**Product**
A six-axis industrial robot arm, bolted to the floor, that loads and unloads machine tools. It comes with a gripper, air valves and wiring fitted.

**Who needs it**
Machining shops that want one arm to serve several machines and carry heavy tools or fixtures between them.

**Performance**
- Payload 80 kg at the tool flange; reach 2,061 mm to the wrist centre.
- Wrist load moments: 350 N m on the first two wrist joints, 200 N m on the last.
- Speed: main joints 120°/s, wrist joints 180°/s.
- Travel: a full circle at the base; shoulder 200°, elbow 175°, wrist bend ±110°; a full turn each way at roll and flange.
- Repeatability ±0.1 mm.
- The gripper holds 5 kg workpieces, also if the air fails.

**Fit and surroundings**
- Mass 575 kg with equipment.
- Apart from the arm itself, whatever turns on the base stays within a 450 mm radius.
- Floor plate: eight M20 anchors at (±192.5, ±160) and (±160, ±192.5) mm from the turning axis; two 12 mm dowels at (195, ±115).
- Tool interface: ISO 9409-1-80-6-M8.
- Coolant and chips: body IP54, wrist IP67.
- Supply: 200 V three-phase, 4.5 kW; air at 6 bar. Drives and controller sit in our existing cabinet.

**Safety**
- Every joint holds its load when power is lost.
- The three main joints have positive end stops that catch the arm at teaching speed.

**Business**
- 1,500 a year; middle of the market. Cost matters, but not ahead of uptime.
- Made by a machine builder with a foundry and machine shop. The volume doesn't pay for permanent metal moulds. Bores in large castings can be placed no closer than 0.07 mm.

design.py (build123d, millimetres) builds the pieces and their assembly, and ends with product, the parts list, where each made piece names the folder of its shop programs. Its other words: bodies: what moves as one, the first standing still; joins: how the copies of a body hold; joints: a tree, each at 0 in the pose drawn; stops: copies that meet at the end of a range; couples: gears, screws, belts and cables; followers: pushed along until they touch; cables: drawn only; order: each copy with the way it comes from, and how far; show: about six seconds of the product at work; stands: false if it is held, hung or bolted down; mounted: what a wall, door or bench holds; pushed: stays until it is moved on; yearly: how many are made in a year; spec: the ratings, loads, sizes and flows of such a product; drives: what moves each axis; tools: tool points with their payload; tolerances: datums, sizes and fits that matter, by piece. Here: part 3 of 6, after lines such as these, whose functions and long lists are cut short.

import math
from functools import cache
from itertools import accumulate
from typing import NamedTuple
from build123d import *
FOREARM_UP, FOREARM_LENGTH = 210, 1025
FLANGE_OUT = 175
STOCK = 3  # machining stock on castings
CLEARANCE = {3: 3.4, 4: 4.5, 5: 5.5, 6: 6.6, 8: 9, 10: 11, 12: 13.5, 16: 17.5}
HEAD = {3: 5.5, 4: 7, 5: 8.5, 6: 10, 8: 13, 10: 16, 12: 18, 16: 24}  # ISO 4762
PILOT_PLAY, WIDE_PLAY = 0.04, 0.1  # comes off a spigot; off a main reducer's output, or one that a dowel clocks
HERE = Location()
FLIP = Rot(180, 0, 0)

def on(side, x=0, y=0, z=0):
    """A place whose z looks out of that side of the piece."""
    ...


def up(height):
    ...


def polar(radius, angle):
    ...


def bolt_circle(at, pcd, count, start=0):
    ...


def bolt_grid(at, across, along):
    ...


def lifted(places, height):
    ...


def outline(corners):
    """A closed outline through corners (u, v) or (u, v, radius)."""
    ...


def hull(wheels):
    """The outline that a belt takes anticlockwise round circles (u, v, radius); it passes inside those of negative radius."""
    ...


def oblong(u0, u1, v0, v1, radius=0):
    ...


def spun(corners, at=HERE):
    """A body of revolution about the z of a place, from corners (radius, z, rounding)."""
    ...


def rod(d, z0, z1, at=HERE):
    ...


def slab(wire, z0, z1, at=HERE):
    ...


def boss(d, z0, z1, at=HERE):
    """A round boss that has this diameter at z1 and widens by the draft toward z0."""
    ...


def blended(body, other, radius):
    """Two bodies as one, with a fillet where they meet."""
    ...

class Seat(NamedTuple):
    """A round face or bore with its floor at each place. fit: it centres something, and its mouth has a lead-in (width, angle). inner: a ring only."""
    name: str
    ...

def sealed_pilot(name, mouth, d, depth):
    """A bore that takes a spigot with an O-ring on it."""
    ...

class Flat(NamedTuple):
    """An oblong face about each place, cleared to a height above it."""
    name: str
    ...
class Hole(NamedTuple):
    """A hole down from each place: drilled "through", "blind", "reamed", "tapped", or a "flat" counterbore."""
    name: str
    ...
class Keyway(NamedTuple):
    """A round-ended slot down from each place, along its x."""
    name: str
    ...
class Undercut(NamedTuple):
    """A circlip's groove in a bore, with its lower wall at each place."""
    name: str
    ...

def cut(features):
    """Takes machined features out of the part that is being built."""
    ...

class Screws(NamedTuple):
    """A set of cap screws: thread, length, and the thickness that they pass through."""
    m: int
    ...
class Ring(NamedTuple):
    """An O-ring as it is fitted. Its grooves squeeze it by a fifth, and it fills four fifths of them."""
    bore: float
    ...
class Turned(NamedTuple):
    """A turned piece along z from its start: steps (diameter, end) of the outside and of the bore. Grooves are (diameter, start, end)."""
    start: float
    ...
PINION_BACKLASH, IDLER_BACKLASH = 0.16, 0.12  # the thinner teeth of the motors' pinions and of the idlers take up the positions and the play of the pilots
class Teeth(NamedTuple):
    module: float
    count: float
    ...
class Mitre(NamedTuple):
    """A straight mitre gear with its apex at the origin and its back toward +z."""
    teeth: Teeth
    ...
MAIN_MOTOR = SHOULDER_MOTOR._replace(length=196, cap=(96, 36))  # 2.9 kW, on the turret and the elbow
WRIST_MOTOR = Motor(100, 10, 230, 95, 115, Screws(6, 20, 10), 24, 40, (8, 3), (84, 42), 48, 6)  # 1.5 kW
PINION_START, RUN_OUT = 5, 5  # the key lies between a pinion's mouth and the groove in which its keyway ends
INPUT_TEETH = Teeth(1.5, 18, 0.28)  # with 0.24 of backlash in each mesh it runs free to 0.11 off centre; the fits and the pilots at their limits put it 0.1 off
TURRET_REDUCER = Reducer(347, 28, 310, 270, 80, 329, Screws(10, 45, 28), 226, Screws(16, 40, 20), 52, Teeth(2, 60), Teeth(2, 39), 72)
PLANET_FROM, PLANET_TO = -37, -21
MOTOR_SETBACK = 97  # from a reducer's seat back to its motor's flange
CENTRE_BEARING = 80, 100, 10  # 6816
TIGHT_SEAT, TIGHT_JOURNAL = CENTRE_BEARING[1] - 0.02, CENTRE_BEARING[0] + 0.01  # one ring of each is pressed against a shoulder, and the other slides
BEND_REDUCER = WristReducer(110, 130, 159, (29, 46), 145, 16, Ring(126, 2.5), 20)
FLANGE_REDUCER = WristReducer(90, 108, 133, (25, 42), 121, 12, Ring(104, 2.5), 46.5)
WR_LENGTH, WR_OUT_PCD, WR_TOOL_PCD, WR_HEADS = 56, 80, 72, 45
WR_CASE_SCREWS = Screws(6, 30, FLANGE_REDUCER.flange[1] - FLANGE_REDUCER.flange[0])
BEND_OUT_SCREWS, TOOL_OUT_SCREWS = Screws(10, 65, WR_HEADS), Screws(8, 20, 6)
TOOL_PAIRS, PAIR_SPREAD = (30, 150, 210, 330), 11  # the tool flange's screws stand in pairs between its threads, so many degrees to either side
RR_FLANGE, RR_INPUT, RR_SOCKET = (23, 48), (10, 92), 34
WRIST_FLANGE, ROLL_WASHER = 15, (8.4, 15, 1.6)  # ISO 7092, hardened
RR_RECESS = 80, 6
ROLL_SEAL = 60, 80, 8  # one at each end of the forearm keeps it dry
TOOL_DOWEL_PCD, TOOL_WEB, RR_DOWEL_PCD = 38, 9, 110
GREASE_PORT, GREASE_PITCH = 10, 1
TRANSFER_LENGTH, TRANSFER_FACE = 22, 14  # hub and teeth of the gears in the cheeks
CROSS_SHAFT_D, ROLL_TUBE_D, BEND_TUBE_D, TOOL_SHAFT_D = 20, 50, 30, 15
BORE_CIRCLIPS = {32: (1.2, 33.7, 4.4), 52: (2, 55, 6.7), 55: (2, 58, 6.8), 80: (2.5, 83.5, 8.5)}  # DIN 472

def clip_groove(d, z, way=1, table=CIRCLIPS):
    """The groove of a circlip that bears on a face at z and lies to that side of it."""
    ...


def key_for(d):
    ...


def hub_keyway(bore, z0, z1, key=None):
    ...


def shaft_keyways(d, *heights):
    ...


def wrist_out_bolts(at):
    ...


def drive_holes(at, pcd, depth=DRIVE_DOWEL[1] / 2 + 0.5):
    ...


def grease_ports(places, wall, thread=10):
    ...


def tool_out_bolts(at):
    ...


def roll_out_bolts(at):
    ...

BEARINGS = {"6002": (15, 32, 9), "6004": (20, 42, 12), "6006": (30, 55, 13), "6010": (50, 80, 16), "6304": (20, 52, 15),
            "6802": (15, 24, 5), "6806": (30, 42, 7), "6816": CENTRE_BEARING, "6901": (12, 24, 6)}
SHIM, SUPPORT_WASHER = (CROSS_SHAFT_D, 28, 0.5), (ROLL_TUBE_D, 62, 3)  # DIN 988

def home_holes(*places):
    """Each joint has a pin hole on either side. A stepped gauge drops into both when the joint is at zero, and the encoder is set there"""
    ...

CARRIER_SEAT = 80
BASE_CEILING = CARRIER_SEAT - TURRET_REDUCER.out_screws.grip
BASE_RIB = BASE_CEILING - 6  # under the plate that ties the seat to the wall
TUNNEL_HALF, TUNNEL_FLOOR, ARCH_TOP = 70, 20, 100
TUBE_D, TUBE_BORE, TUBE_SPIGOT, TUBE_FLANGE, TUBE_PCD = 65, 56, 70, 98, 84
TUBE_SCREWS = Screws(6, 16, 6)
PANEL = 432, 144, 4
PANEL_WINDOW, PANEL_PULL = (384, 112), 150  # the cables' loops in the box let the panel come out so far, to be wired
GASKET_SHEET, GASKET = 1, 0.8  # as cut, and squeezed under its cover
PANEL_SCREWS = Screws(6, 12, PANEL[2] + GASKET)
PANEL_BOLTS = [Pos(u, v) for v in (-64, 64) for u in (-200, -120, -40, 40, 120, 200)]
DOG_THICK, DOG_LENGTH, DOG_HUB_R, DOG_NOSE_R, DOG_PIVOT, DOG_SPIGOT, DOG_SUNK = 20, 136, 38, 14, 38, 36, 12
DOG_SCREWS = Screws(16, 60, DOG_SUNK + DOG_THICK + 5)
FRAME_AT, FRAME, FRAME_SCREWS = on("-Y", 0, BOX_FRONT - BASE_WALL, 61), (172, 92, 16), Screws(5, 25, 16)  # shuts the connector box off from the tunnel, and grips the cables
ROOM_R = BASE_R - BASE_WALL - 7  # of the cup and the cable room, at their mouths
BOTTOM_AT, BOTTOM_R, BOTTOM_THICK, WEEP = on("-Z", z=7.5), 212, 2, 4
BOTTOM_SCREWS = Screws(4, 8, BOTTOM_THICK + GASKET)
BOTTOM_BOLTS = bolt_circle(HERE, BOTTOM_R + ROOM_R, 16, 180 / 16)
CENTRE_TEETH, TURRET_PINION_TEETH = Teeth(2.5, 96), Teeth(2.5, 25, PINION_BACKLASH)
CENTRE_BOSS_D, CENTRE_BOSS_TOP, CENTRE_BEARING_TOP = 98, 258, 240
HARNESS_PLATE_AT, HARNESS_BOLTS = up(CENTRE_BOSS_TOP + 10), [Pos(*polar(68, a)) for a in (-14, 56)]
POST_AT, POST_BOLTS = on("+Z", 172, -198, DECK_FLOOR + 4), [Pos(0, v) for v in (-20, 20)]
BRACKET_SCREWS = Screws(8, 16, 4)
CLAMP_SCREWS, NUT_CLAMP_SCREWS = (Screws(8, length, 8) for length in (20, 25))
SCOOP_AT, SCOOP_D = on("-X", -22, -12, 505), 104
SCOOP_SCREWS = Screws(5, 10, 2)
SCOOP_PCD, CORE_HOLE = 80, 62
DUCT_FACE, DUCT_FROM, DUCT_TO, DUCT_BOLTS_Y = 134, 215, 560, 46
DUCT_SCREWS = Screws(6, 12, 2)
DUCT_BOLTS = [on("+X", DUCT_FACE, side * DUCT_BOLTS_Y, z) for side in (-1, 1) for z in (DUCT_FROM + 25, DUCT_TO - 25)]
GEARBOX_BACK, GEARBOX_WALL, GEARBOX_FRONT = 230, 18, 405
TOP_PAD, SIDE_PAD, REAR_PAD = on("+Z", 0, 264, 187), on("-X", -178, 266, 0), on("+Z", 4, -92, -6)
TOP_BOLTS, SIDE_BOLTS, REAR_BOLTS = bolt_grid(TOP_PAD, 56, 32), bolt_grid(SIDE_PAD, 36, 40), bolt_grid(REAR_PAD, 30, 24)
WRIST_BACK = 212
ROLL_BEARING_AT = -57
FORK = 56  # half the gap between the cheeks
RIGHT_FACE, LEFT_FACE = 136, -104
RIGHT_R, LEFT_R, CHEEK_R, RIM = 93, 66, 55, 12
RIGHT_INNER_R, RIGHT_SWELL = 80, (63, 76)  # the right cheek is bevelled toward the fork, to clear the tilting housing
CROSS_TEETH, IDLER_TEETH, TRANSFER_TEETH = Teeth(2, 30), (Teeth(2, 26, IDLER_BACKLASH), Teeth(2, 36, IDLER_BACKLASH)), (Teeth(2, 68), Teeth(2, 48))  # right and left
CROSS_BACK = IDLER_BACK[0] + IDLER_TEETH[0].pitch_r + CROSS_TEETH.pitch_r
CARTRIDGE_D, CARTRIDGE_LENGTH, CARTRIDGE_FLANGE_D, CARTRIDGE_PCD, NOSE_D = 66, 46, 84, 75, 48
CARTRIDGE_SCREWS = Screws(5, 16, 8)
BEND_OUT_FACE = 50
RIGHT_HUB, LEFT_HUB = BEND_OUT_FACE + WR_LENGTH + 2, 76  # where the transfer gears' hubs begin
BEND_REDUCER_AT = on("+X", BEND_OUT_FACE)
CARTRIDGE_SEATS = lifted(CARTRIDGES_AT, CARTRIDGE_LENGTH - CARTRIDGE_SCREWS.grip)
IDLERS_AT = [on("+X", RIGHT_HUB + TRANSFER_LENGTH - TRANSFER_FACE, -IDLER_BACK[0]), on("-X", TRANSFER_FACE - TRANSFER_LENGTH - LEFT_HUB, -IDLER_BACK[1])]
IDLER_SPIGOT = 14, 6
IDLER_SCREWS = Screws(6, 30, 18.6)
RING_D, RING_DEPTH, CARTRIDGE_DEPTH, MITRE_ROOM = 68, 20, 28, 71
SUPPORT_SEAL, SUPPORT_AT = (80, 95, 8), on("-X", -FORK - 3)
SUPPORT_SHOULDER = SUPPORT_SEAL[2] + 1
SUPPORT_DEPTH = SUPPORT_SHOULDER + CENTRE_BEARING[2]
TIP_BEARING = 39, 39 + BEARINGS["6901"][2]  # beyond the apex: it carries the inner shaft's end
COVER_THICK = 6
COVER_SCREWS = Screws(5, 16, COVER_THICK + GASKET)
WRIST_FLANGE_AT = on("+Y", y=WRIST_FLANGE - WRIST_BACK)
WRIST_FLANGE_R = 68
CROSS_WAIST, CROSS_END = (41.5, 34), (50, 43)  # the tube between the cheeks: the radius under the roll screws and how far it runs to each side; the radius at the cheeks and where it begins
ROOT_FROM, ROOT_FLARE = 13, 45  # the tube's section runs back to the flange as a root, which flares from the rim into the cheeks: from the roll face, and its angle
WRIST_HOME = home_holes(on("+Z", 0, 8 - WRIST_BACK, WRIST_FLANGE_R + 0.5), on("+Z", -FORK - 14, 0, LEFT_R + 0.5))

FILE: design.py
def cheek_outline(r, inset=0, way=1):
    """A cheek seen from the side: round at the wrist centre, narrow toward the forearm."""
    waist = (way * -math.sqrt((r + 30.5) ** 2 - (CHEEK_R + 30.2) ** 2), CHEEK_R + 30.2)
    return hull([(0, 0, r - inset), (waist[0], way * waist[1], -30 - inset), (way * -CROSS_BACK, 0, CHEEK_R - inset), (waist[0], -way * waist[1], -30 - inset)])


def cover_bolts(r, way):
    """In the plane of a cover: round the hub, along the cheek and round its rear end."""
    spots = [polar(r - RIM / 2, a) for a in (0, 55, -55, 110, -110)] + [(-CROSS_BACK + u, v) for u, v in (polar(CHEEK_R - RIM / 2, a) for a in (145, -145))]
    return [Pos(way * u, v) for u, v in spots + [(-112, side * (CHEEK_R - RIM / 2)) for side in (-1, 1)]]


WRIST_DRIVE_HOLES = drive_holes(on("-Y", y=-WRIST_BACK), RR_DOWEL_PCD)
WRIST_WORK = [
    Seat("roll face", [on("-Y", y=-WRIST_BACK)], 150, STOCK + 3),
    Seat("ring bore", [on("-Y", y=RING_DEPTH + 2 - WRIST_BACK)], RING_D, RING_DEPTH + 2, True),
    Seat("tip bearing seat", [on("-Y", y=TIP_BEARING[1] + 1 - CROSS_BACK)], BEARINGS["6901"][1], BEARINGS["6901"][2] + 2, True),
    Hole("roll holes", roll_out_bolts(on("-Y", y=-WRIST_BACK)), CLEARANCE[8], WRIST_FLANGE + STOCK),
    WRIST_DRIVE_HOLES,
    Hole("roll screw seats", roll_out_bolts(WRIST_FLANGE_AT * up(14)), ROLL_WASHER[1] + 1, 14, "flat"),
    Flat("right face", [on("+X", RIGHT_FACE, -56)], 314, 2 * RIGHT_R + 16, STOCK + 4),
    Seat("case seat", [BEND_REDUCER_AT * up(BEND_REDUCER.flange[0])], BEND_REDUCER.flange_d + 2, 40),
    sealed_pilot("case pilot", BEND_REDUCER_AT * up(BEND_REDUCER.flange[0]), BEND_REDUCER.body_d, BEND_OUT_FACE + BEND_REDUCER.flange[0] - FORK + 2),
    WR_CASE_SCREWS.tapped("case threads", BEND_REDUCER.case_bolts(BEND_REDUCER_AT * up(BEND_REDUCER.flange[0]))),
    Flat("left face", [on("-X", LEFT_FACE, -70)], 290, 150, STOCK + 4),
    Seat("support face", [SUPPORT_AT * up(SUPPORT_DEPTH)], 2 * (LEFT_R - RIM) - 1, STOCK + 1),
    Seat("support bore", [SUPPORT_AT * up(SUPPORT_SHOULDER)], TIGHT_SEAT, CENTRE_BEARING[2], True),
    Seat("seal seat", [SUPPORT_AT], SUPPORT_SEAL[1], SUPPORT_SHOULDER, True),
    Seat("cartridge seats", CARTRIDGE_SEATS, CARTRIDGE_FLANGE_D + 1, STOCK + 1),
    Seat("cartridge bores", lifted(CARTRIDGE_SEATS, -CARTRIDGE_DEPTH - 2), CARTRIDGE_D, CARTRIDGE_DEPTH + 2, True),
    CARTRIDGE_SCREWS.tapped("cartridge threads", [p for at in CARTRIDGE_SEATS for p in bolt_circle(at, CARTRIDGE_PCD, 4, 45)]),
    Seat("idler bosses", IDLERS_AT, 30, STOCK + 1),
    Seat("idler pilots", lifted(IDLERS_AT, -IDLER_SPIGOT[1] - 0.5), IDLER_SPIGOT[0], IDLER_SPIGOT[1] + 0.5, True),
    IDLER_SCREWS.tapped("idler threads", lifted(IDLERS_AT, -IDLER_SPIGOT[1] - 0.5)),
    COVER_SCREWS.tapped("cover threads", [on("+X", RIGHT_FACE) * p for p in cover_bolts(RIGHT_R, 1)] + [on("-X", LEFT_FACE) * p for p in cover_bolts(LEFT_R, -1)]),
]


@cache
def wrist_outside():
    cheeks, mouth = [], FORK + 2
    gap = slab(outline([(FORK, 0), (mouth, 90), (-mouth, 90), (-FORK, 0), (-mouth, -90), (mouth, -90)]), -WRIST_BACK, RIGHT_R + 1, on("+Y"))
    for side, r, face, way in (("+X", RIGHT_INNER_R, RIGHT_SWELL[0], 1), ("-X", LEFT_R, STOCK - LEFT_FACE, -1)):
        cheek = slab(cheek_outline(r, 0, way), FORK - 1, face, on(side)).cut(gap).solid()
        cheeks.append(cheek.fillet(4, [e for e in cheek.edges() if abs((e @ 0.5).X) < FORK + 3 and abs((e @ 0.5).Z) > 1]))
    half = [(*CROSS_WAIST, 10), (*CROSS_END, 6), (CROSS_END[0], -LEFT_FACE, 0)]
    section = [(r, -x, corner) for r, x, corner in half[::-1]] + half
    cross = spun([(0, LEFT_FACE), *section, (0, -LEFT_FACE)], on("+X", y=-CROSS_BACK))
    slope = math.tan(math.radians(ROOT_FLARE))
    flare = spun([(0, -WRIST_FLANGE_R / slope), (WRIST_FLANGE_R + CHEEK_R * slope, CHEEK_R), (0, CHEEK_R)], on("+Y", y=ROOT_FROM - WRIST_BACK))
    root = (flare & slab(outline([(side * x, side * r, corner) for side in (1, -1) for r, x, corner in section]), -2 * WRIST_BACK, -CROSS_BACK, on("+Y"))).solid()
    root = root.fillet(4, [e for f in root.faces().filter_by(GeomType.CONE) for e in f.edges() if abs((e @ 0.5).Z) > CROSS_WAIST[0] - 1]).split(Plane(on("+Y", y=-WRIST_BACK)))
    swell = on("+X") * Solid.make_loft([up(x) * cheek_outline(r) for x, r in zip(RIGHT_SWELL, (RIGHT_INNER_R, RIGHT_R))], True)
    outer = slab(cheek_outline(RIGHT_R), RIGHT_SWELL[1], RIGHT_FACE + STOCK, on("+X"))
    neck = spun([(0, -STOCK), (WRIST_FLANGE_R, -STOCK), (WRIST_FLANGE_R, WRIST_FLANGE + 2, 2), (44, WRIST_FLANGE + 4, 4), (42.5, 66), (24, 88, 6), (22, 117, 7), (0, 117)], on("+Y", y=-WRIST_BACK))
    return cheeks[0].fuse(swell, outer, cross, root, cheeks[1], neck).solid()


@cache
def wrist_rooms():
    """The two gear pockets and the cross of bores between them."""
    right = slab(cheek_outline(RIGHT_R, RIM), RIGHT_HUB - CARTRIDGE_SCREWS.grip - 2, RIGHT_FACE + STOCK + 1, on("+X"))
    left = slab(cheek_outline(LEFT_R, RIM, -1), LEFT_HUB - CARTRIDGE_SCREWS.grip - 2, STOCK + 1 - LEFT_FACE, on("-X"))
    pads = [*(rod(CARTRIDGE_FLANGE_D - 2, -4, STOCK - 0.5, p) for p in CARTRIDGE_SEATS), *(boss(22, -20, STOCK - 0.5, p) for p in IDLERS_AT)]
    seat, pilot = BEND_OUT_FACE + BEND_REDUCER.flange[0] + STOCK - 0.5, BEND_REDUCER.body_d / 2 - STOCK
    right = right.cut(pads[0], pads[2]).fuse(spun([(0, FORK - 1), (pilot, FORK - 1), (pilot, seat), (RIGHT_R - RIM - STOCK, seat), (RIGHT_R - RIM - STOCK, 104), (0, 104)], on("+X")))
    left = left.cut(pads[1], pads[3], rod(2 * (LEFT_R - RIM) + 4, -3, SUPPORT_DEPTH + STOCK - 0.5, SUPPORT_AT)).fuse(rod(SUPPORT_SEAL[1] - 2 * STOCK, -4, 29, SUPPORT_AT))
    ends = [seat.position.X - math.copysign(CARTRIDGE_DEPTH, seat.position.X) for seat in CARTRIDGE_SEATS]
    r, apex = MITRE_ROOM / 2, WRIST_BACK - CROSS_BACK
    bores = [rod(CARTRIDGE_D - 2 * STOCK, -80, 110, on("+X", y=-CROSS_BACK)), spun([(0, ends[1]), (r, ends[1], 2), (r, ends[0], 2), (0, ends[0])], on("+X", y=-CROSS_BACK)),
             spun([(0, -STOCK - 1), (RING_D / 2 - STOCK, -STOCK - 1), (RING_D / 2 - STOCK, RING_DEPTH), (r - 0.5, RING_DEPTH, 1.5), (r - 0.5, apex - 8), (17, apex + 20),
                   (16, apex + TIP_BEARING[0] - 1, 1), (9.5, apex + TIP_BEARING[0] - 1), (9.5, apex + TIP_BEARING[1] + 4, 2), (0, apex + TIP_BEARING[1] + 4)], on("+Y", y=-WRIST_BACK))]
    return [right.fuse(left, *bores).solid()]


def make_wrist_body():
    with BuildPart() as body:
        add(wrist_outside())
        add(wrist_rooms(), mode=Mode.SUBTRACT)
        cut([*WRIST_WORK, WRIST_HOME])
    return body.part


def cover_work(r, way):
    port = [Pos(way * -116, 24, COVER_THICK)]
    return [COVER_SCREWS.clear("screw holes", lifted(cover_bolts(r, way), COVER_THICK)), Hole("grease port", port, GREASE_PORT, COVER_THICK + 2, "tapped", GREASE_PITCH)]


COVER_CAP, COVER_CAP_INSET = 4, 17


def wrist_cover(r, way):
    with BuildPart() as cover:
        extrude(Face(cheek_outline(r, 0, way)), COVER_THICK, dir=(0, 0, 1))
        with Locations(up(COVER_THICK)):
            Cone(r - COVER_CAP_INSET + COVER_CAP, r - COVER_CAP_INSET, COVER_CAP, align=(Align.CENTER, Align.CENTER, Align.MIN))
        cut(cover_work(r, way))
    return cover.part


def wrist_gasket(r, way):
    with BuildPart() as gasket:
        with BuildSketch():
            add(Face(cheek_outline(r, 0, way)))
            add(Face(cheek_outline(r, RIM, way)), mode=Mode.SUBTRACT)
            with Locations(cover_bolts(r, way)):
                Circle(CLEARANCE[COVER_SCREWS.m] / 2, mode=Mode.SUBTRACT)
        extrude(amount=GASKET_SHEET)
    return gasket.part


def make_right_cover():
    return wrist_cover(RIGHT_R, 1)


def make_left_cover():
    return wrist_cover(LEFT_R, -1)


def make_right_gasket():
    return wrist_gasket(RIGHT_R, 1)


def make_left_gasket():
    return wrist_gasket(LEFT_R, -1)


# ================================================================ tilting housing
TOOL_FLANGE_THICK, FLANGE_HOME = 15, 30
FLANGE_REDUCER_AT = on("-Y", y=FLANGE_OUT - TOOL_FLANGE_THICK)
TILT_FACE = FLANGE_OUT - TOOL_FLANGE_THICK - FLANGE_REDUCER.flange[1]
TILT_HALF, TILT_R = 53, 68
TILT_LEFT_R, TILT_RIGHT_R = 48, 60
BEVEL_SHOULDER = LEFT_HUB - CARTRIDGE_LENGTH  # from the apex to a small bevel shaft's first bearing
TRUNNION_PCD, TRUNNION_SCREWS, TRUNNION_RING = 60, Screws(6, 25, 15), Ring(68, 2.5)
TILT_OUTLET = on("-Y", y=-(TILT_LEFT_R + TILT_RIGHT_R) / 2 - 1)
TILT_HOLES = [*grease_ports([TILT_OUTLET], 33, 12), home_holes(on("+Z", 9 - TILT_HALF, 0, TILT_LEFT_R + 2), on("+Y") * Rot(0, 0, FLANGE_HOME) * on("+X", TILT_R + 0.5, 0, TILT_FACE - 8))]
TILT_DRIVE_HOLES = drive_holes(BEND_REDUCER_AT, WR_OUT_PCD)
TILT_WORK = [
    Seat("reducer face", [on("+Y", y=TILT_FACE)], 2 * TILT_R + 10, STOCK + 1),
    sealed_pilot("reducer pilot", on("+Y", y=TILT_FACE), FLANGE_REDUCER.body_d, 12),
    Seat("bearing face", [on("+Y", y=BEVEL_SHOULDER + 22)], 62, STOCK + 1),
    Seat("bearing seat", [on("+Y", y=BEVEL_SHOULDER)], BEARINGS["6304"][1], 22, True),
    Seat("bevel room", [on("+Y")], 47.5, BEVEL_SHOULDER + 1),
    Undercut("circlip groove", [on("+Y", y=BEVEL_SHOULDER + BEARINGS["6304"][2])], BORE_CIRCLIPS[52][1], BORE_CIRCLIPS[52][0] + 0.1, 52),
    WR_CASE_SCREWS.tapped("reducer threads", FLANGE_REDUCER.case_bolts(on("+Y", y=TILT_FACE))),
    Seat("right face", [on("+X", TILT_HALF)], 2 * TILT_RIGHT_R + 8, STOCK + 1),
    Seat("carrier seat", [BEND_REDUCER_AT], BEND_REDUCER.out_d, TILT_HALF - BEND_OUT_FACE, True),
    BEND_OUT_SCREWS.tapped("carrier threads", wrist_out_bolts(BEND_REDUCER_AT)),
    TILT_DRIVE_HOLES,
    Seat("left face", [on("-X", -TILT_HALF)], 2 * TILT_LEFT_R + 12, STOCK + 1),
    TRUNNION_RING.face_groove(on("-X", -TILT_HALF)),
    Seat("trunnion bore", [on("-X", 25)], NOSE_D, TILT_HALF + 25, True),
    TRUNNION_SCREWS.tapped("trunnion threads", bolt_circle(on("-X", -TILT_HALF), TRUNNION_PCD, 4, 45)),
]


@cache
def tilt_outside():
    hub = spun([(0, -TILT_HALF - STOCK), (TILT_LEFT_R, -TILT_HALF - STOCK), (TILT_RIGHT_R, TILT_HALF + STOCK), (0, TILT_HALF + STOCK)], on("+X"))
    bell = spun([(0, 0), (42, 0), (44, 70, 16), (52, 84, 20), (TILT_R, 96, 6), (TILT_R, TILT_FACE + STOCK), (0, TILT_FACE + STOCK)], on("+Y"))
    return blended(hub, bell, 4)


@cache
def tilt_rooms():
    pilot = FLANGE_REDUCER.body_d / 2 - STOCK
    bell = spun([(0, 0), (20, 0), (20, BEVEL_SHOULDER + 24.5), (33, BEVEL_SHOULDER + 24.5, 2), (36, 74, 10), (48, 98, 4), (pilot, TILT_FACE - 12), (pilot, TILT_FACE + STOCK + 1), (0, TILT_FACE + STOCK + 1)], on("+Y"))
    return [bell.fuse(rod(NOSE_D - 2 * STOCK, -22, TILT_HALF + STOCK + 1, on("-X"))).solid()]


def make_tilting_housing():
    with BuildPart() as housing:
        add(tilt_outside())
        add(tilt_rooms(), mode=Mode.SUBTRACT)
        cut([*TILT_WORK, *TILT_HOLES])
    return housing.part


# ================================================================ gears and shafts
class Gear(NamedTuple):
    """A gear along z: its blank, its teeth, where a spur gear's run from and to, and its keyway: bore, from, to, (width, depth)."""
    blank: Turned
    teeth: object
    face: tuple = ()
    keyway: tuple = ()
    work: list = []


def gear(g):
    with BuildPart() as part:
        if g.face:
            revolve(g.blank.under(g.teeth).section(), Axis.Z)
            add(g.teeth.ring(*g.face))
        else:
            revolve(g.blank.section(), Axis.Z)
            add(g.teeth.gaps(), mode=Mode.SUBTRACT)
        if g.keyway:
            add(hub_keyway(*g.keyway), mode=Mode.SUBTRACT)
        if g.work:
            cut(g.work)
    return part.part


def turned(blank, work=()):
    with BuildPart() as part:
        revolve(blank.section(), Axis.Z)
        if work:
            cut(work)
    return part.part


def keyed(bore, start, end):
    return bore, start, end, key_for(bore)[:2]

def pinion(m, teeth, hub, start, end, screws):
    """A cup over a motor's shaft, drawn onto its end by a screw. The slotting tool runs out in a groove at the cup's floor, and the hob over the neck."""
    neck = [(hub, m.shaft_length + CUP_FLOOR), (teeth.root_d - 1, start)] if hub > teeth.root_d else [(hub, start)]
    seat = m.shaft_length + screws.grip
    bore = [(m.shaft, m.shaft_length), (CLEARANCE[screws.m], seat)] + [(HEAD[screws.m] + 2, end)] * (end > seat)
    relief = m.shaft + 2 * m.key[1] + 2, m.shaft_length - RUN_OUT, m.shaft_length
    return Gear(Turned(PINION_START, [*neck, (teeth.tip_d, end)], bore, bore_grooves=[relief]), teeth, (start, end), (m.shaft, PINION_START, relief[1] + 1, m.key))


CUP_FLOOR = 4
TURRET_PINION_SCREWS, INPUT_GEAR_SCREWS, WRIST_PINION_SCREWS = Screws(8, 35, 21), Screws(8, 65, 47), Screws(6, 20, 6)
TURRET_PINION = pinion(MAIN_MOTOR, TURRET_PINION_TEETH, 52, 25, 53, TURRET_PINION_SCREWS)
INPUT_GEAR = pinion(MAIN_MOTOR, INPUT_TEETH, 52, MOTOR_SETBACK + PLANET_FROM - 1, MOTOR_SETBACK + PLANET_TO + 3, INPUT_GEAR_SCREWS)

# The first axis: the centre gear is screwed to the reducer's input sleeve
SLEEVE_FOOT, CENTRE_GEAR_FOOT = CARRIER_SEAT + TURRET_REDUCER.out_face + 6, 208
SLEEVE_PILOT, CENTRE_GEAR_FACE, CENTRE_GEAR_PCD = 86, 20, 102
CENTRE_GEAR_SCREWS = Screws(8, 25, 11)
CENTRE_GEAR_BOLTS = bolt_circle(up(CENTRE_GEAR_SCREWS.grip), CENTRE_GEAR_PCD, 6)
CENTRE_GEAR = Gear(Turned(0, [(CENTRE_TEETH.tip_d, CENTRE_GEAR_FACE)], [(SLEEVE_PILOT, CENTRE_GEAR_SCREWS.grip), (208, CENTRE_GEAR_FACE)]), CENTRE_TEETH, (0, CENTRE_GEAR_FACE),
                   work=[CENTRE_GEAR_SCREWS.clear("screw holes", CENTRE_GEAR_BOLTS)])
SLEEVE_THREADS = CENTRE_GEAR_SCREWS.tapped("gear threads", lifted(CENTRE_GEAR_BOLTS, CENTRE_GEAR_FOOT - CENTRE_GEAR_SCREWS.grip))
SUN_FACE = SLEEVE_FOOT + 14, SLEEVE_FOOT + 32
INPUT_SLEEVE = Gear(Turned(SLEEVE_FOOT, [(TIGHT_JOURNAL, SLEEVE_FOOT + CENTRE_BEARING[2]), (SLEEVE_PILOT, SUN_FACE[0]), (TURRET_REDUCER.sun.tip_d, SUN_FACE[1]), (114, CENTRE_GEAR_FOOT),
                                         (SLEEVE_PILOT - PILOT_PLAY, CENTRE_BEARING_TOP - CENTRE_BEARING[2]), (TIGHT_JOURNAL, CENTRE_BEARING_TOP)], [(70, CENTRE_BEARING_TOP)]),
                    TURRET_REDUCER.sun, SUN_FACE, work=[SLEEVE_THREADS])
TUBE_FOOT, TUBE_TOP = BASE_CEILING - TUBE_SCREWS.grip, CENTRE_BOSS_TOP + 4
TUBE_RING, TUBE_RING_AT = (65, 3), BASE_CEILING + 10
TUBE_BOLTS = bolt_circle(on("-Z", z=TUBE_FOOT), TUBE_PCD, 4, 45)
CABLE_TUBE = Turned(TUBE_FOOT, [(TUBE_FLANGE, BASE_CEILING), (TUBE_SPIGOT - PILOT_PLAY, CARRIER_SEAT), (TUBE_D, TUBE_TOP)], [(TUBE_BORE, TUBE_TOP)], [(TUBE_RING[0], TUBE_RING_AT - 2, TUBE_RING_AT + 2)],
                    cones=[(TUBE_D, TUBE_TOP)])
CABLE_TUBE_WORK = [TUBE_SCREWS.clear("flange holes", TUBE_BOLTS)]

# The three concentric shafts, their gears and pinions: z is measured along the forearm from the elbow
GEAR_FACE, CLIP_LAND = 20, 5
FLANGE_GEAR_BACK, BEND_GEAR_BACK, ROLL_GEAR_BACK = 255, 281, 314
ROLL_BEARING_BACK = GEARBOX_FRONT + ROLL_BEARING_AT
APEX = FOREARM_LENGTH - CROSS_BACK
ROLL_INPUT_BACK = FOREARM_LENGTH - WRIST_BACK - RR_INPUT[1]
RING_BEARING = 46, 46 + BEARINGS["6006"][2]  # from the apex
ROLL_PAIR, BEND_PAIR, FLANGE_PAIR = FIRST_PAIRS = (Teeth(2, 32, PINION_BACKLASH), Teeth(2, 70)), (Teeth(2, 40, PINION_BACKLASH), Teeth(2, 62)), (Teeth(2, 44, PINION_BACKLASH), Teeth(2, 58))
BIG_MITRE, SMALL_MITRE = Mitre(Teeth(3, 20), 10), Mitre(Teeth(3, 14), 8)
MITRE_HUB_D, FLANGE_MITRE_BACK = 26, 36


def wrist_pinion(teeth, gear_back):
    return pinion(WRIST_MOTOR, teeth, 40, gear_back - GEARBOX_BACK, gear_back - GEARBOX_BACK + GEAR_FACE + 2, WRIST_PINION_SCREWS)


def shaft_gear(teeth, bore, back, *hub, sealed=False):
    return Gear(Turned(back, [(teeth.tip_d, back + GEAR_FACE), *hub], [(bore, hub[-1][1])], cones=hub if sealed else []), teeth, (back, back + GEAR_FACE), keyed(bore, back, hub[-1][1]))


def mitre_gear(mitre, bore, *hub):
    return Gear(Turned(mitre.toe_z, list(hub), [(bore, hub[-1][1])], head=mitre.head()), mitre, keyway=keyed(bore, mitre.toe_z - 5, hub[-1][1]))


def mitre_shaft(mitre, shoulder, hub, *clips):
    """A mitre gear in one with its shaft; a transfer gear is keyed on from hub. The shim behind the teeth is picked to set the backlash, and that under the circlip to take up the end play."""
    end = hub + TRANSFER_LENGTH
    blank = Turned(mitre.toe_z, [(MITRE_HUB_D, shoulder - SHIM[2]), (CROSS_SHAFT_D, end + 4.5)], grooves=[clip_groove(CROSS_SHAFT_D, z + SHIM[2]) for z in (*clips, end)], head=mitre.head())
    return Gear(blank, mitre, work=[shaft_keyways(CROSS_SHAFT_D, hub + TRANSFER_LENGTH / 2)])


def transfer_gear(teeth):
    face = TRANSFER_LENGTH - TRANSFER_FACE, TRANSFER_LENGTH
    return Gear(Turned(0, [(SHIM[1], 1.5), (34, face[0]), (teeth.tip_d, face[1])], [(CROSS_SHAFT_D, face[1])]), teeth, face, keyed(CROSS_SHAFT_D, 0, face[1]))


FLANGE_PINION, BEND_PINION, ROLL_PINION = wrist_pinion(FLANGE_PAIR[0], FLANGE_GEAR_BACK), wrist_pinion(BEND_PAIR[0], BEND_GEAR_BACK), wrist_pinion(ROLL_PAIR[0], ROLL_GEAR_BACK)
BEND_TUBE_BACK, ROLL_TUBE_BACK = BEND_GEAR_BACK - BEARINGS["6802"][2], ROLL_GEAR_BACK - BEARINGS["6806"][2]
BEND_TUBE_FRONT = APEX - 20
FLANGE_GEAR = shaft_gear(FLANGE_PAIR[1], TOOL_SHAFT_D, FLANGE_GEAR_BACK, (17.8, BEND_TUBE_BACK))
BEND_GEAR = shaft_gear(BEND_PAIR[1], BEND_TUBE_D, BEND_GEAR_BACK, (44, ROLL_TUBE_BACK - 2), (33.6, ROLL_TUBE_BACK))
ROLL_GEAR = shaft_gear(ROLL_PAIR[1], ROLL_TUBE_D, ROLL_GEAR_BACK, (ROLL_SEAL[0], ROLL_BEARING_BACK), sealed=True)
BEND_MITRE = mitre_gear(BIG_MITRE, BEND_TUBE_D, (39, RING_BEARING[0] - 2), (37, RING_BEARING[0]))
FLANGE_MITRE = mitre_gear(SMALL_MITRE, TOOL_SHAFT_D, (MITRE_HUB_D, FLANGE_MITRE_BACK))
TILT_CLIP = BEVEL_SHOULDER + BEARINGS["6304"][2]
BIG_MITRE_SHAFT = mitre_shaft(BIG_MITRE, RIGHT_HUB - CARTRIDGE_LENGTH, RIGHT_HUB)
SMALL_MITRE_SHAFT = mitre_shaft(SMALL_MITRE, BEVEL_SHOULDER, LEFT_HUB, TILT_CLIP)
CROSS_GEAR, BEND_WHEEL, TRANSFER_GEAR = (transfer_gear(teeth) for teeth in (CROSS_TEETH, *TRANSFER_TEETH))
IDLER_BEARING = 2, 2 + BEARINGS["6002"][2]
BEND_IDLER, IDLER = (Gear(Turned(0.5, [(teeth.tip_d, TRANSFER_FACE)], [(28, IDLER_BEARING[0]), (BEARINGS["6002"][1], TRANSFER_FACE)], bore_grooves=[clip_groove(32, IDLER_BEARING[1], 1, BORE_CIRCLIPS)]),
                          teeth, (0.5, TRANSFER_FACE)) for teeth in IDLER_TEETH)
IDLER_PIN = Turned(-IDLER_SPIGOT[1], [(IDLER_SPIGOT[0] - PILOT_PLAY, 0), (19, IDLER_BEARING[0]), (BEARINGS["6002"][0], IDLER_BEARING[1] - 0.2)], [(CLEARANCE[IDLER_SCREWS.m], IDLER_BEARING[1] - 0.2)])
IDLER_WASHER = 6.4, 18, 1.6  # ISO 7093

# circlips: the face that each bears on, and the side of it on which it lies
ROLL_CLIPS = [(ROLL_GEAR_BACK, -1)]
BEND_CLIPS = [(BEND_GEAR_BACK, -1), (APEX - BIG_MITRE.toe_z, 1)]
FLANGE_CLIPS = [(FLANGE_GEAR_BACK, -1), (BEND_TUBE_FRONT, 1), (APEX + SMALL_MITRE.toe_z, -1), (APEX + FLANGE_MITRE_BACK, 1)]
ROLL_KEYS = shaft_keyways(ROLL_TUBE_D, ROLL_GEAR_BACK + 13, ROLL_INPUT_BACK + 15)
BEND_KEYS = shaft_keyways(BEND_TUBE_D, BEND_GEAR_BACK + 13, APEX - 36)
FLANGE_KEYS = shaft_keyways(TOOL_SHAFT_D, FLANGE_GEAR_BACK + 11, APEX + 27)
ROLL_TUBE = Turned(ROLL_TUBE_BACK, [(ROLL_TUBE_D, ROLL_BEARING_BACK + BEARINGS["6010"][2] + SUPPORT_WASHER[2]), (52, ROLL_INPUT_BACK), (ROLL_TUBE_D, ROLL_INPUT_BACK + 32)],
                   [(BEARINGS["6806"][1], ROLL_GEAR_BACK), (40, ROLL_INPUT_BACK + 32)], [clip_groove(ROLL_TUBE_D, *clip) for clip in ROLL_CLIPS])
BEND_TUBE = Turned(BEND_TUBE_BACK, [(BEND_TUBE_D, ROLL_GEAR_BACK), (35, APEX - RING_BEARING[1]), (BEND_TUBE_D, BEND_TUBE_FRONT)],
                   [(BEARINGS["6802"][1], BEND_GEAR_BACK), (20, BEND_TUBE_FRONT - BEARINGS["6802"][2]), (BEARINGS["6802"][1], BEND_TUBE_FRONT)], [clip_groove(BEND_TUBE_D, *clip) for clip in BEND_CLIPS])
FLANGE_SHAFT = Turned(FLANGE_GEAR_BACK - CLIP_LAND, [(TOOL_SHAFT_D, BEND_GEAR_BACK), (17, BEND_TUBE_FRONT - BEARINGS["6802"][2]), (TOOL_SHAFT_D, APEX + TIP_BEARING[0]),
                                                     (BEARINGS["6901"][0], APEX + TIP_BEARING[1] + 1)], grooves=[clip_groove(TOOL_SHAFT_D, *clip) for clip in FLANGE_CLIPS])

# Bearing carriers of the wrist
RING_FACE = WRIST_BACK - CROSS_BACK
RING_END = RING_FACE + RR_RECESS[1] - 0.1  # the wrist seats on the carrier, not on this flange
BEARING_RING = Turned(RING_BEARING[0] - 5, [(RING_D - PILOT_PLAY, RING_FACE), (RR_RECESS[0] - PILOT_PLAY, RING_END)], [(BEARINGS["6006"][1], RING_BEARING[1]), (48, RING_END)],
                      bore_grooves=[clip_groove(55, RING_BEARING[0], -1, BORE_CIRCLIPS)])
BEARING_PAIR = 0, CARTRIDGE_LENGTH - BEARINGS["6004"][2]
PAIR_BORE = [(BEARINGS["6004"][1], BEARINGS["6004"][2]), (36, BEARING_PAIR[1])]
CARTRIDGE = Turned(0, [(NOSE_D, 8), (CARTRIDGE_D - PILOT_PLAY, CARTRIDGE_LENGTH - CARTRIDGE_SCREWS.grip), (CARTRIDGE_FLANGE_D, CARTRIDGE_LENGTH)], [*PAIR_BORE, (BEARINGS["6004"][1], CARTRIDGE_LENGTH)])
CARTRIDGE_BOLTS = bolt_circle(up(CARTRIDGE_LENGTH), CARTRIDGE_PCD, 4, 45)
CARTRIDGE_WORK = [CARTRIDGE_SCREWS.clear("flange holes", CARTRIDGE_BOLTS)]
TRUNNION_SEAT, TRUNNION_COLLAR, TRUNNION_LENGTH = TILT_HALF - BEVEL_SHOULDER, 48.5, 50  # the collar stands clear of the 6816, which floats
TRUNNION = Turned(0, [(NOSE_D - PILOT_PLAY, TRUNNION_SEAT), (CENTRE_BEARING[0], TRUNNION_COLLAR), (85, TRUNNION_LENGTH)], [*PAIR_BORE, (BEARINGS["6004"][1], TRUNNION_LENGTH)],
                  cones=[(CENTRE_BEARING[0], TRUNNION_SEAT)])
TRUNNION_BOLTS = bolt_circle(up(TRUNNION_SEAT + TRUNNION_SCREWS.grip), TRUNNION_PCD, 4, 45)
TRUNNION_WORK = [TRUNNION_SCREWS.clear("screw holes", TRUNNION_BOLTS), TRUNNION_SCREWS.sunk("counterbores", TRUNNION_BOLTS, TRUNNION_LENGTH - TRUNNION_SEAT - TRUNNION_SCREWS.grip)]

# The tool flange, ISO 9409-1-80-6-M8: its face on z = 0
TOOL_PILOT, TOOL_BORE, TOOL_PCD, TOOL_SKIRT = 100, 50, 80, 3
TOOL_BOLTS = bolt_circle(HERE, TOOL_PCD, 6)
TOOL_DOWELS = bolt_circle(HERE, TOOL_PCD, 2, 90)
CARRIER_BOLTS = tool_out_bolts(up(TOOL_OUT_SCREWS.grip - TOOL_FLANGE_THICK))
TOOL_FLANGE = Turned(-TOOL_FLANGE_THICK - TOOL_SKIRT, [(TOOL_PILOT, 0)], [(FLANGE_REDUCER.out_d, -TOOL_FLANGE_THICK), (0, TOOL_WEB - TOOL_FLANGE_THICK), (TOOL_BORE, 0)])
TOOL_DRIVE_HOLES = drive_holes(up(TOOL_WEB - TOOL_FLANGE_THICK), TOOL_DOWEL_PCD, TOOL_WEB + 1)
PAIR_R, PAIR_HALF = polar(WR_TOOL_PCD / 2, PAIR_SPREAD)
POCKET_WIDTH = HEAD[TOOL_OUT_SCREWS.m] + 1  # each pair of heads lies in one pocket
HEAD_POCKETS = Keyway("head pockets", [Pos(*polar(PAIR_R, a)) * Rot(0, 0, a + 90) for a in TOOL_PAIRS], 2 * PAIR_HALF + POCKET_WIDTH, POCKET_WIDTH, TOOL_FLANGE_THICK - TOOL_OUT_SCREWS.grip)
TOOL_FLANGE_WORK = [Hole("tool threads", TOOL_BOLTS, 8, TOOL_FLANGE_THICK, "tapped"), TOOL_OUT_SCREWS.clear("carrier holes", CARRIER_BOLTS), HEAD_POCKETS,
                    Hole("small dowel hole", TOOL_DOWELS[:1], 6, 10, "reamed"), Hole("large dowel hole", TOOL_DOWELS[1:], 8, 14, "reamed"), TOOL_DRIVE_HOLES]
TOOL_HOME = home_holes(Rot(0, 0, FLANGE_HOME) * on("+X", TOOL_PILOT / 2, 0, -10))._replace(depth=5)  # it ends short of a head pocket
DOG_HEAD = DOG_SCREWS.grip - DOG_SUNK
DOG_BUSH = Turned(-DOG_SUNK, [(DOG_SPIGOT - PILOT_PLAY, 0.5), (DOG_PIVOT - 0.6, DOG_THICK + 1), (DOG_PIVOT + 10, DOG_HEAD)], [(CLEARANCE[DOG_SCREWS.m], DOG_HEAD)])


def make_turret_pinion():
    return gear(TURRET_PINION)


def make_input_gear():
    return gear(INPUT_GEAR)


def make_centre_gear():
    return gear(CENTRE_GEAR)


def make_input_sleeve():
    return gear(INPUT_SLEEVE)


def make_roll_pinion():
    return gear(ROLL_PINION)


def make_bend_pinion():
    return gear(BEND_PINION)


def make_flange_pinion():
    return gear(FLANGE_PINION)


def make_roll_gear():
    return gear(ROLL_GEAR)


def make_bend_gear():
    return gear(BEND_GEAR)


def make_flange_gear():
    return gear(FLANGE_GEAR)


def make_bend_mitre():
    return gear(BEND_MITRE)


def make_flange_mitre():
    return gear(FLANGE_MITRE)


def make_big_mitre_shaft():
    return gear(BIG_MITRE_SHAFT)


def make_small_mitre_shaft():
    return gear(SMALL_MITRE_SHAFT)


def make_cross_gear():
    return gear(CROSS_GEAR)


def make_idler_gear():
    return gear(IDLER)


def make_transfer_gear():
    return gear(TRANSFER_GEAR)


def make_bend_idler():
    return gear(BEND_IDLER)


def make_bend_wheel():
    return gear(BEND_WHEEL)


def make_roll_tube():
    return turned(ROLL_TUBE, [ROLL_KEYS])


def make_bend_tube():
    return turned(BEND_TUBE, [BEND_KEYS])


def make_flange_shaft():
    return turned(FLANGE_SHAFT, [FLANGE_KEYS])


def make_cable_tube():
    return turned(CABLE_TUBE, CABLE_TUBE_WORK)


def make_bearing_ring():
    return turned(BEARING_RING)


def make_cartridge():
    return turned(CARTRIDGE, CARTRIDGE_WORK)


def make_trunnion():
    return turned(TRUNNION, TRUNNION_WORK)


def make_idler_pin():
    return turned(IDLER_PIN)


def make_tool_flange():
    return turned(TOOL_FLANGE, [*TOOL_FLANGE_WORK, TOOL_HOME])


def make_dog_bush():
    return turned(DOG_BUSH)


# ================================================================ sheet metal
SHEET_CORNER = 5


class Folded(NamedTuple):
    """A strip bent along y: the corners (x, z) of its underside; its thickness lies to the left of the way they run."""
    corners: list
    thick: float
    y0: float
    y1: float

    def section(self):
        points = [Vector(*corner) for corner in self.corners]
        ways = [(b - a).normalized() for a, b in zip(points, points[1:])]
        under, over = [], []
        for point, a, b in zip(points, ways[:1] + ways, ways + ways[-1:]):
            turn = round(a.cross(b).Z, 6)
            top = point + Vector(-a.Y - b.Y, a.X + b.X) * (self.thick / (1 + a.dot(b)))
            under.append((point.X, point.Y, self.thick * (2 if turn > 0 else 1) * bool(turn)))
            over.append((top.X, top.Y, self.thick * (1 if turn > 0 else 2) * bool(turn)))
        return Plane.XZ.offset(-self.y0) * Face(outline(under + over[::-1]))


def folded(strip, work):
    with BuildPart() as part:
        extrude(strip.section(), strip.y1 - strip.y0, dir=(0, 1, 0))
        ends = [e for e in part.edges().filter_by(GeomType.LINE) if abs(e.length - strip.thick) < 1e-6]
        fillet([e for e in ends if any(math.dist(((e @ 0.5).X, (e @ 0.5).Z), corner) < strip.thick for corner in (strip.corners[0], strip.corners[-1]))], SHEET_CORNER)
        cut(work)
    return part.part


def plate(rim, thick, work, windows=()):
    with BuildPart() as part:
        with BuildSketch():
            add(Face(rim))
            for window in windows:
                add(Face(window), mode=Mode.SUBTRACT)
        extrude(amount=thick)
        cut(work)
    return part.part


def centred(length, width, radius):
    return oblong(-length / 2, length / 2, -width / 2, width / 2, radius)


# The connector panel. Han 24 B bulkhead housings: holes 130 x 32, window 112 x 35
HEAVY_PLUGS, HEAVY_BOLTS, HEAVY_WINDOW = [Pos(u, 0) * Rot(0, 0, 90) for u in (-160, -80, 0)], (130, 32), (112, 35)
# Their blocks of poles: place along the plug, columns, rows, pitch, diameter of the pins
HEAVY_POLES = [(0, 3, 2, 16, 6), (-42, 1, 3, 9, 2.5), (42, 1, 3, 9, 2.5)]
ARM_POLES = [(-30, 2, 2, 14, 6), (7, 3, 3, 10, 4), (37, 2, 6, 5, 1.6)]
SIGNAL_POLES = [(0, 12, 2, 8, 2.5)]
USER_PLUG, USER_BOLTS, USER_D = Pos(66, 24), 32, 30
AIR_INLET, AIR_D, AIR_THREAD, LOCK_NUT = Pos(66, -28), 21, 20, 6
# The encoders' cell, size C, goes in from outside under a sealed cap. It is changed with the cabinet switched on, and the panel stays shut
CELL = 26.2, 50
HOLDER_AT, HOLDER_D, HOLDER_BOLTS, HOLDER_DEPTH, HOLDER_NECK, HOLDER_FLOOR = Pos(166, 30), 34, 36, 44, 20, 3
CAP_THREAD, CAP_PITCH, CAP_D, CAP_HEIGHT = 30, 1.5, 36, 10
CELL_FOOT = HOLDER_FLOOR - HOLDER_DEPTH
CAP_REACH = HOLDER_NECK - CELL_FOOT - CELL[1]
BOARD, BOARD_HOLES, BOARD_STAND, BOARD_PLUGS = (60, 44, 1.6), (52, 36), 7, (-20, 20)
BOARD_AT = Pos(142, -30, -BOARD_STAND) * FLIP
PLUG_SCREWS, BOARD_SCREWS = Screws(4, 8, 4), Screws(3, 12, BOARD_STAND + BOARD[2])
PLUG_BOLTS = [p for at in HEAVY_PLUGS for p in bolt_grid(at, *HEAVY_BOLTS)] + bolt_grid(USER_PLUG, USER_BOLTS, USER_BOLTS)
BATTERY_BOLTS = bolt_grid(HOLDER_AT, HOLDER_BOLTS, HOLDER_BOLTS)
PANEL_WORK = [PANEL_SCREWS.clear("screw holes", lifted(PANEL_BOLTS, PANEL[2])), Hole("user plug", lifted([USER_PLUG], PANEL[2]), USER_D, PANEL[2]), Hole("air inlet", lifted([AIR_INLET], PANEL[2]), AIR_D, PANEL[2]),
              Hole("battery holder", lifted([HOLDER_AT], PANEL[2]), HOLDER_D, PANEL[2]), Hole("plug threads", lifted(PLUG_BOLTS + BATTERY_BOLTS, PANEL[2]), PLUG_SCREWS.m, PANEL[2], "tapped"),
              Hole("board threads", bolt_grid(Pos(BOARD_AT.position.X, BOARD_AT.position.Y, PANEL[2]), *BOARD_HOLES), BOARD_SCREWS.m, PANEL[2], "tapped")]


def plug_windows():
    return [at * centred(*HEAVY_WINDOW, 3) for at in HEAVY_PLUGS]


def make_connector_panel():
    return plate(centred(*PANEL[:2], 8), PANEL[2], PANEL_WORK, plug_windows())


def make_panel_gasket():
    return plate(centred(*PANEL[:2], 8), GASKET_SHEET, [PANEL_SCREWS.clear("screw holes", lifted(PANEL_BOLTS, GASKET_SHEET))], [centred(*PANEL_WINDOW, 12)])


def make_battery_board():
    return plate(centred(*BOARD[:2], 0), BOARD[2], [Hole("screw holes", bolt_grid(up(BOARD[2]), *BOARD_HOLES), 3.2, BOARD[2])])


BOTTOM_WORK = [BOTTOM_SCREWS.clear("screw holes", lifted(BOTTOM_BOLTS, BOTTOM_THICK)), Hole("weep hole", [Pos(0, 12 - ROOM_R, BOTTOM_THICK)], WEEP, BOTTOM_THICK)]


def bottom_outline():
    return Wire.make_circle(BOTTOM_R)


def make_bottom_cover():
    return plate(bottom_outline(), BOTTOM_THICK, BOTTOM_WORK)


def make_bottom_gasket():
    return plate(bottom_outline(), GASKET_SHEET, [BOTTOM_SCREWS.clear("screw holes", lifted(BOTTOM_BOLTS, GASKET_SHEET))], [Wire.make_circle(ROOM_R)])


DOG_WORK = [Hole("pivot", [up(DOG_THICK)], DOG_PIVOT, DOG_THICK)]
SCOOP_BOLTS = bolt_circle(up(SCOOP_SCREWS.grip), SCOOP_PCD, 4, 45)
ARM_COVER_WORK = [SCOOP_SCREWS.clear("screw holes", SCOOP_BOLTS)]


def dog_outline():
    return hull([(0, DOG_LENGTH, DOG_NOSE_R), (0, 0, DOG_HUB_R)])


def make_stop_dog():
    return plate(dog_outline(), DOG_THICK, DOG_WORK)


def arm_cover_outline():
    return Wire.make_circle(SCOOP_D / 2 - 5)


def make_arm_cover():
    return plate(arm_cover_outline(), SCOOP_SCREWS.grip, ARM_COVER_WORK)


DUCT_AT = on("+X", DUCT_FACE)
DUCT_HALF, DUCT_HEIGHT, DUCT_FOOT = 31, 70, 58
DUCT = Folded([(-DUCT_FOOT, 0), (-DUCT_HALF, 0), (-DUCT_HALF, DUCT_HEIGHT), (DUCT_HALF, DUCT_HEIGHT), (DUCT_HALF, 0), (DUCT_FOOT, 0)], DUCT_SCREWS.grip, DUCT_FROM, DUCT_TO)
DUCT_HEADS = [DUCT_AT.inverse() * p * up(DUCT_SCREWS.grip) for p in DUCT_BOLTS]
DUCT_WORK = [DUCT_SCREWS.clear("screw holes", DUCT_HEADS)]


def make_cable_duct():
    return folded(DUCT, DUCT_WORK)


BRACKET_THICK = BRACKET_SCREWS.grip
POST = Folded([(-14, 0), (24, 0), (24, 170)], BRACKET_THICK, -32, 32)
POST_HEADS = lifted(POST_BOLTS, BRACKET_THICK)
POST_CLAMP = on("+X", POST.corners[1][0], 0, 148)
POST_WORK = [BRACKET_SCREWS.clear("screw holes", POST_HEADS), BRACKET_SCREWS.clear("clamp hole", [POST_CLAMP])]


def make_harness_post():
    return folded(POST, POST_WORK)


# The cables that come up through the first axis: diameter, place in the tube, and place along the frame in the base
HARNESS = {"turret power": (12, 15, -9, -4), "turret signal": (7, 21, 1, 10), "shoulder power": (14, -15, -8, -42), "shoulder signal": (7, -18, 8, -56),
           "arm power": (16, 0, 16, -23), "arm signal": (10, 0, -19, 24), "user": (12, 0, -3, 40), "air": (10, 15, 10, 56)}
FRAME_ROW = (TUNNEL_FLOOR + BASE_RIB) / 2 - FRAME_AT.position.Z
GROMMET_WAIST, GROMMET_LIP = (58, 58, 20), 4
HARNESS_HEADS = lifted(HARNESS_BOLTS, BRACKET_THICK)
HARNESS_PLATE_WORK = [BRACKET_SCREWS.clear("screw holes", HARNESS_HEADS)]


def harness_plate_outline():
    return hull([(0, 0, 44), *((p.position.X, p.position.Y, 12) for p in HARNESS_BOLTS)])


def make_harness_plate():
    """It turns with the turret over the mouth of the tube, and takes the twist off the motors' plugs."""
    return plate(harness_plate_outline(), BRACKET_THICK, HARNESS_PLATE_WORK, [centred(*GROMMET_WAIST)])


# ================================================================ equipment on the elbow, in the frame of the elbow housing
SPACER = 9, 18, 40
PLATE_THICK, PLATE_AT = 6, up(TOP_PAD.position.Z + SPACER[2])
PLATE_RIM = [(-197, -170, 130), (85, -170, 12), (85, -127, 6), (157, -127, 6), (157, 306, 12), (-197, 306, 30)]
PLATE_WINDOWS = [oblong(108, 128, 2, 153, 9), oblong(-116, -56, 205, 286, 14)]
PLATE_SCREWS = Screws(8, 60, SPACER[2] + PLATE_THICK)
PLATE_HEADS = [Pos(p.position.X, p.position.Y, PLATE_THICK) for p in TOP_BOLTS]
PLATE_SPARES = [Pos(x, y, PLATE_THICK) for x, y in ((50, -47), (126, -47), (-147, 149), (-166, 225))]
PILLAR_XY, PILLAR_D, PILLAR_SCREWS = (-38, -84), 20, Screws(8, 20, PLATE_THICK)
PLATE_CLAMPS = [Pos(x, -152, PLATE_THICK) * Rot(0, 0, 90) for x in (-8, 58)]
RIM_CLIPS = [Pos(x, y, PLATE_THICK) * Rot(0, 0, a) for x, y, a in ((-185, 150, 90), (-185, 40, 90), (-176, -84, 112), (-128, -142, 150))]
CLIP_SCREWS = Screws(4, 8, 3)
PLATE_WORK = [PLATE_SCREWS.clear("screw holes", [*PLATE_HEADS, Pos(*PILLAR_XY, PLATE_THICK)]), NUT_CLAMP_SCREWS.clear("clamp holes", PLATE_CLAMPS),
              Hole("clip threads", RIM_CLIPS, CLIP_SCREWS.m, PLATE_THICK, "tapped"), Hole("spare holes", PLATE_SPARES, CLEARANCE[6], PLATE_THICK)]
SHELF_AT = up(REAR_PAD.position.Z)
SHELF_BACK, SHELF_FRONT = -122, -76  # the boxes and the pillar leave the wrist's motors the 73 that they must come back
SHELF_RIM = [(-52, SHELF_BACK, 8), (254, SHELF_BACK, 8), (254, SHELF_FRONT, 8), (50, SHELF_FRONT, 12), (36, SHELF_FRONT + 10, 12), (-52, SHELF_FRONT + 10, 8)]
SHELF_SCREWS, BOX_SCREWS = Screws(12, 20, PLATE_THICK), Screws(5, 12, PLATE_THICK)
SHELF_HEADS = [Pos(p.position.X, p.position.Y, PLATE_THICK) for p in REAR_BOLTS]
TERMINAL_BOX, JUNCTION_BOX = ((length, SHELF_FRONT - SHELF_BACK, height) for length, height in ((80, 104), (110, 80)))
TERMINAL_BOX_AT, JUNCTION_BOX_AT = (Pos(x, (SHELF_BACK + SHELF_FRONT) / 2, PLATE_THICK) for x in (96, 195))
BOX_BOLTS, EARTH_BOOT = [Pos(0, v) for v in (-13, 13)], (22, 8)
BOX_HOLES = [at * p for at in (TERMINAL_BOX_AT, JUNCTION_BOX_AT) for p in BOX_BOLTS]
SHELF_WORK = [SHELF_SCREWS.clear("screw holes", SHELF_HEADS), BOX_SCREWS.clear("box holes", BOX_HOLES), PILLAR_SCREWS.clear("pillar hole", [Pos(*PILLAR_XY, PLATE_THICK)]),
              Hole("boot hole", [TERMINAL_BOX_AT * Pos(*EARTH_BOOT)], 14, PLATE_THICK)]
PILLAR_LENGTH = PLATE_AT.position.Z - SHELF_AT.position.Z - PLATE_THICK
PILLAR = Turned(0, [(PILLAR_D, PILLAR_LENGTH)])
PILLAR_WORK = [PILLAR_SCREWS.tapped("threads", [FLIP, up(PILLAR_LENGTH)])]
# It hangs under the junction box, on that box's screws, and holds the end of the elbow's conduit so that the cables leave it clear of the shelf's edge
TRUNK_X, TRUNK_SCREWS = 212, Screws(5, 16, PLATE_THICK + BRACKET_THICK)
TRUNK_BRACKET_AT = SHELF_AT * up(-BRACKET_THICK)
TRUNK_BRACKET = Folded([(168, 0), (TRUNK_X, 0), (TRUNK_X, -62)], BRACKET_THICK, -120, -36)
TRUNK_CLAMP, TRUNK_WINDOW = on("+X", TRUNK_X + BRACKET_THICK, -100, -44) * Rot(0, 0, 50), on("+X", TRUNK_X + BRACKET_THICK, -56, -28)
TRUNK_BRACKET_WORK = [Hole("screw holes", lifted(BOX_HOLES[2:], BRACKET_THICK - PLATE_THICK), CLEARANCE[TRUNK_SCREWS.m], BRACKET_THICK), BRACKET_SCREWS.clear("clamp hole", [TRUNK_CLAMP]),
                      Hole("wire window", [TRUNK_WINDOW], 20, BRACKET_THICK)]
VALVE_BRACKET_X, VALVE_SHELF = SIDE_PAD.position.X, -46
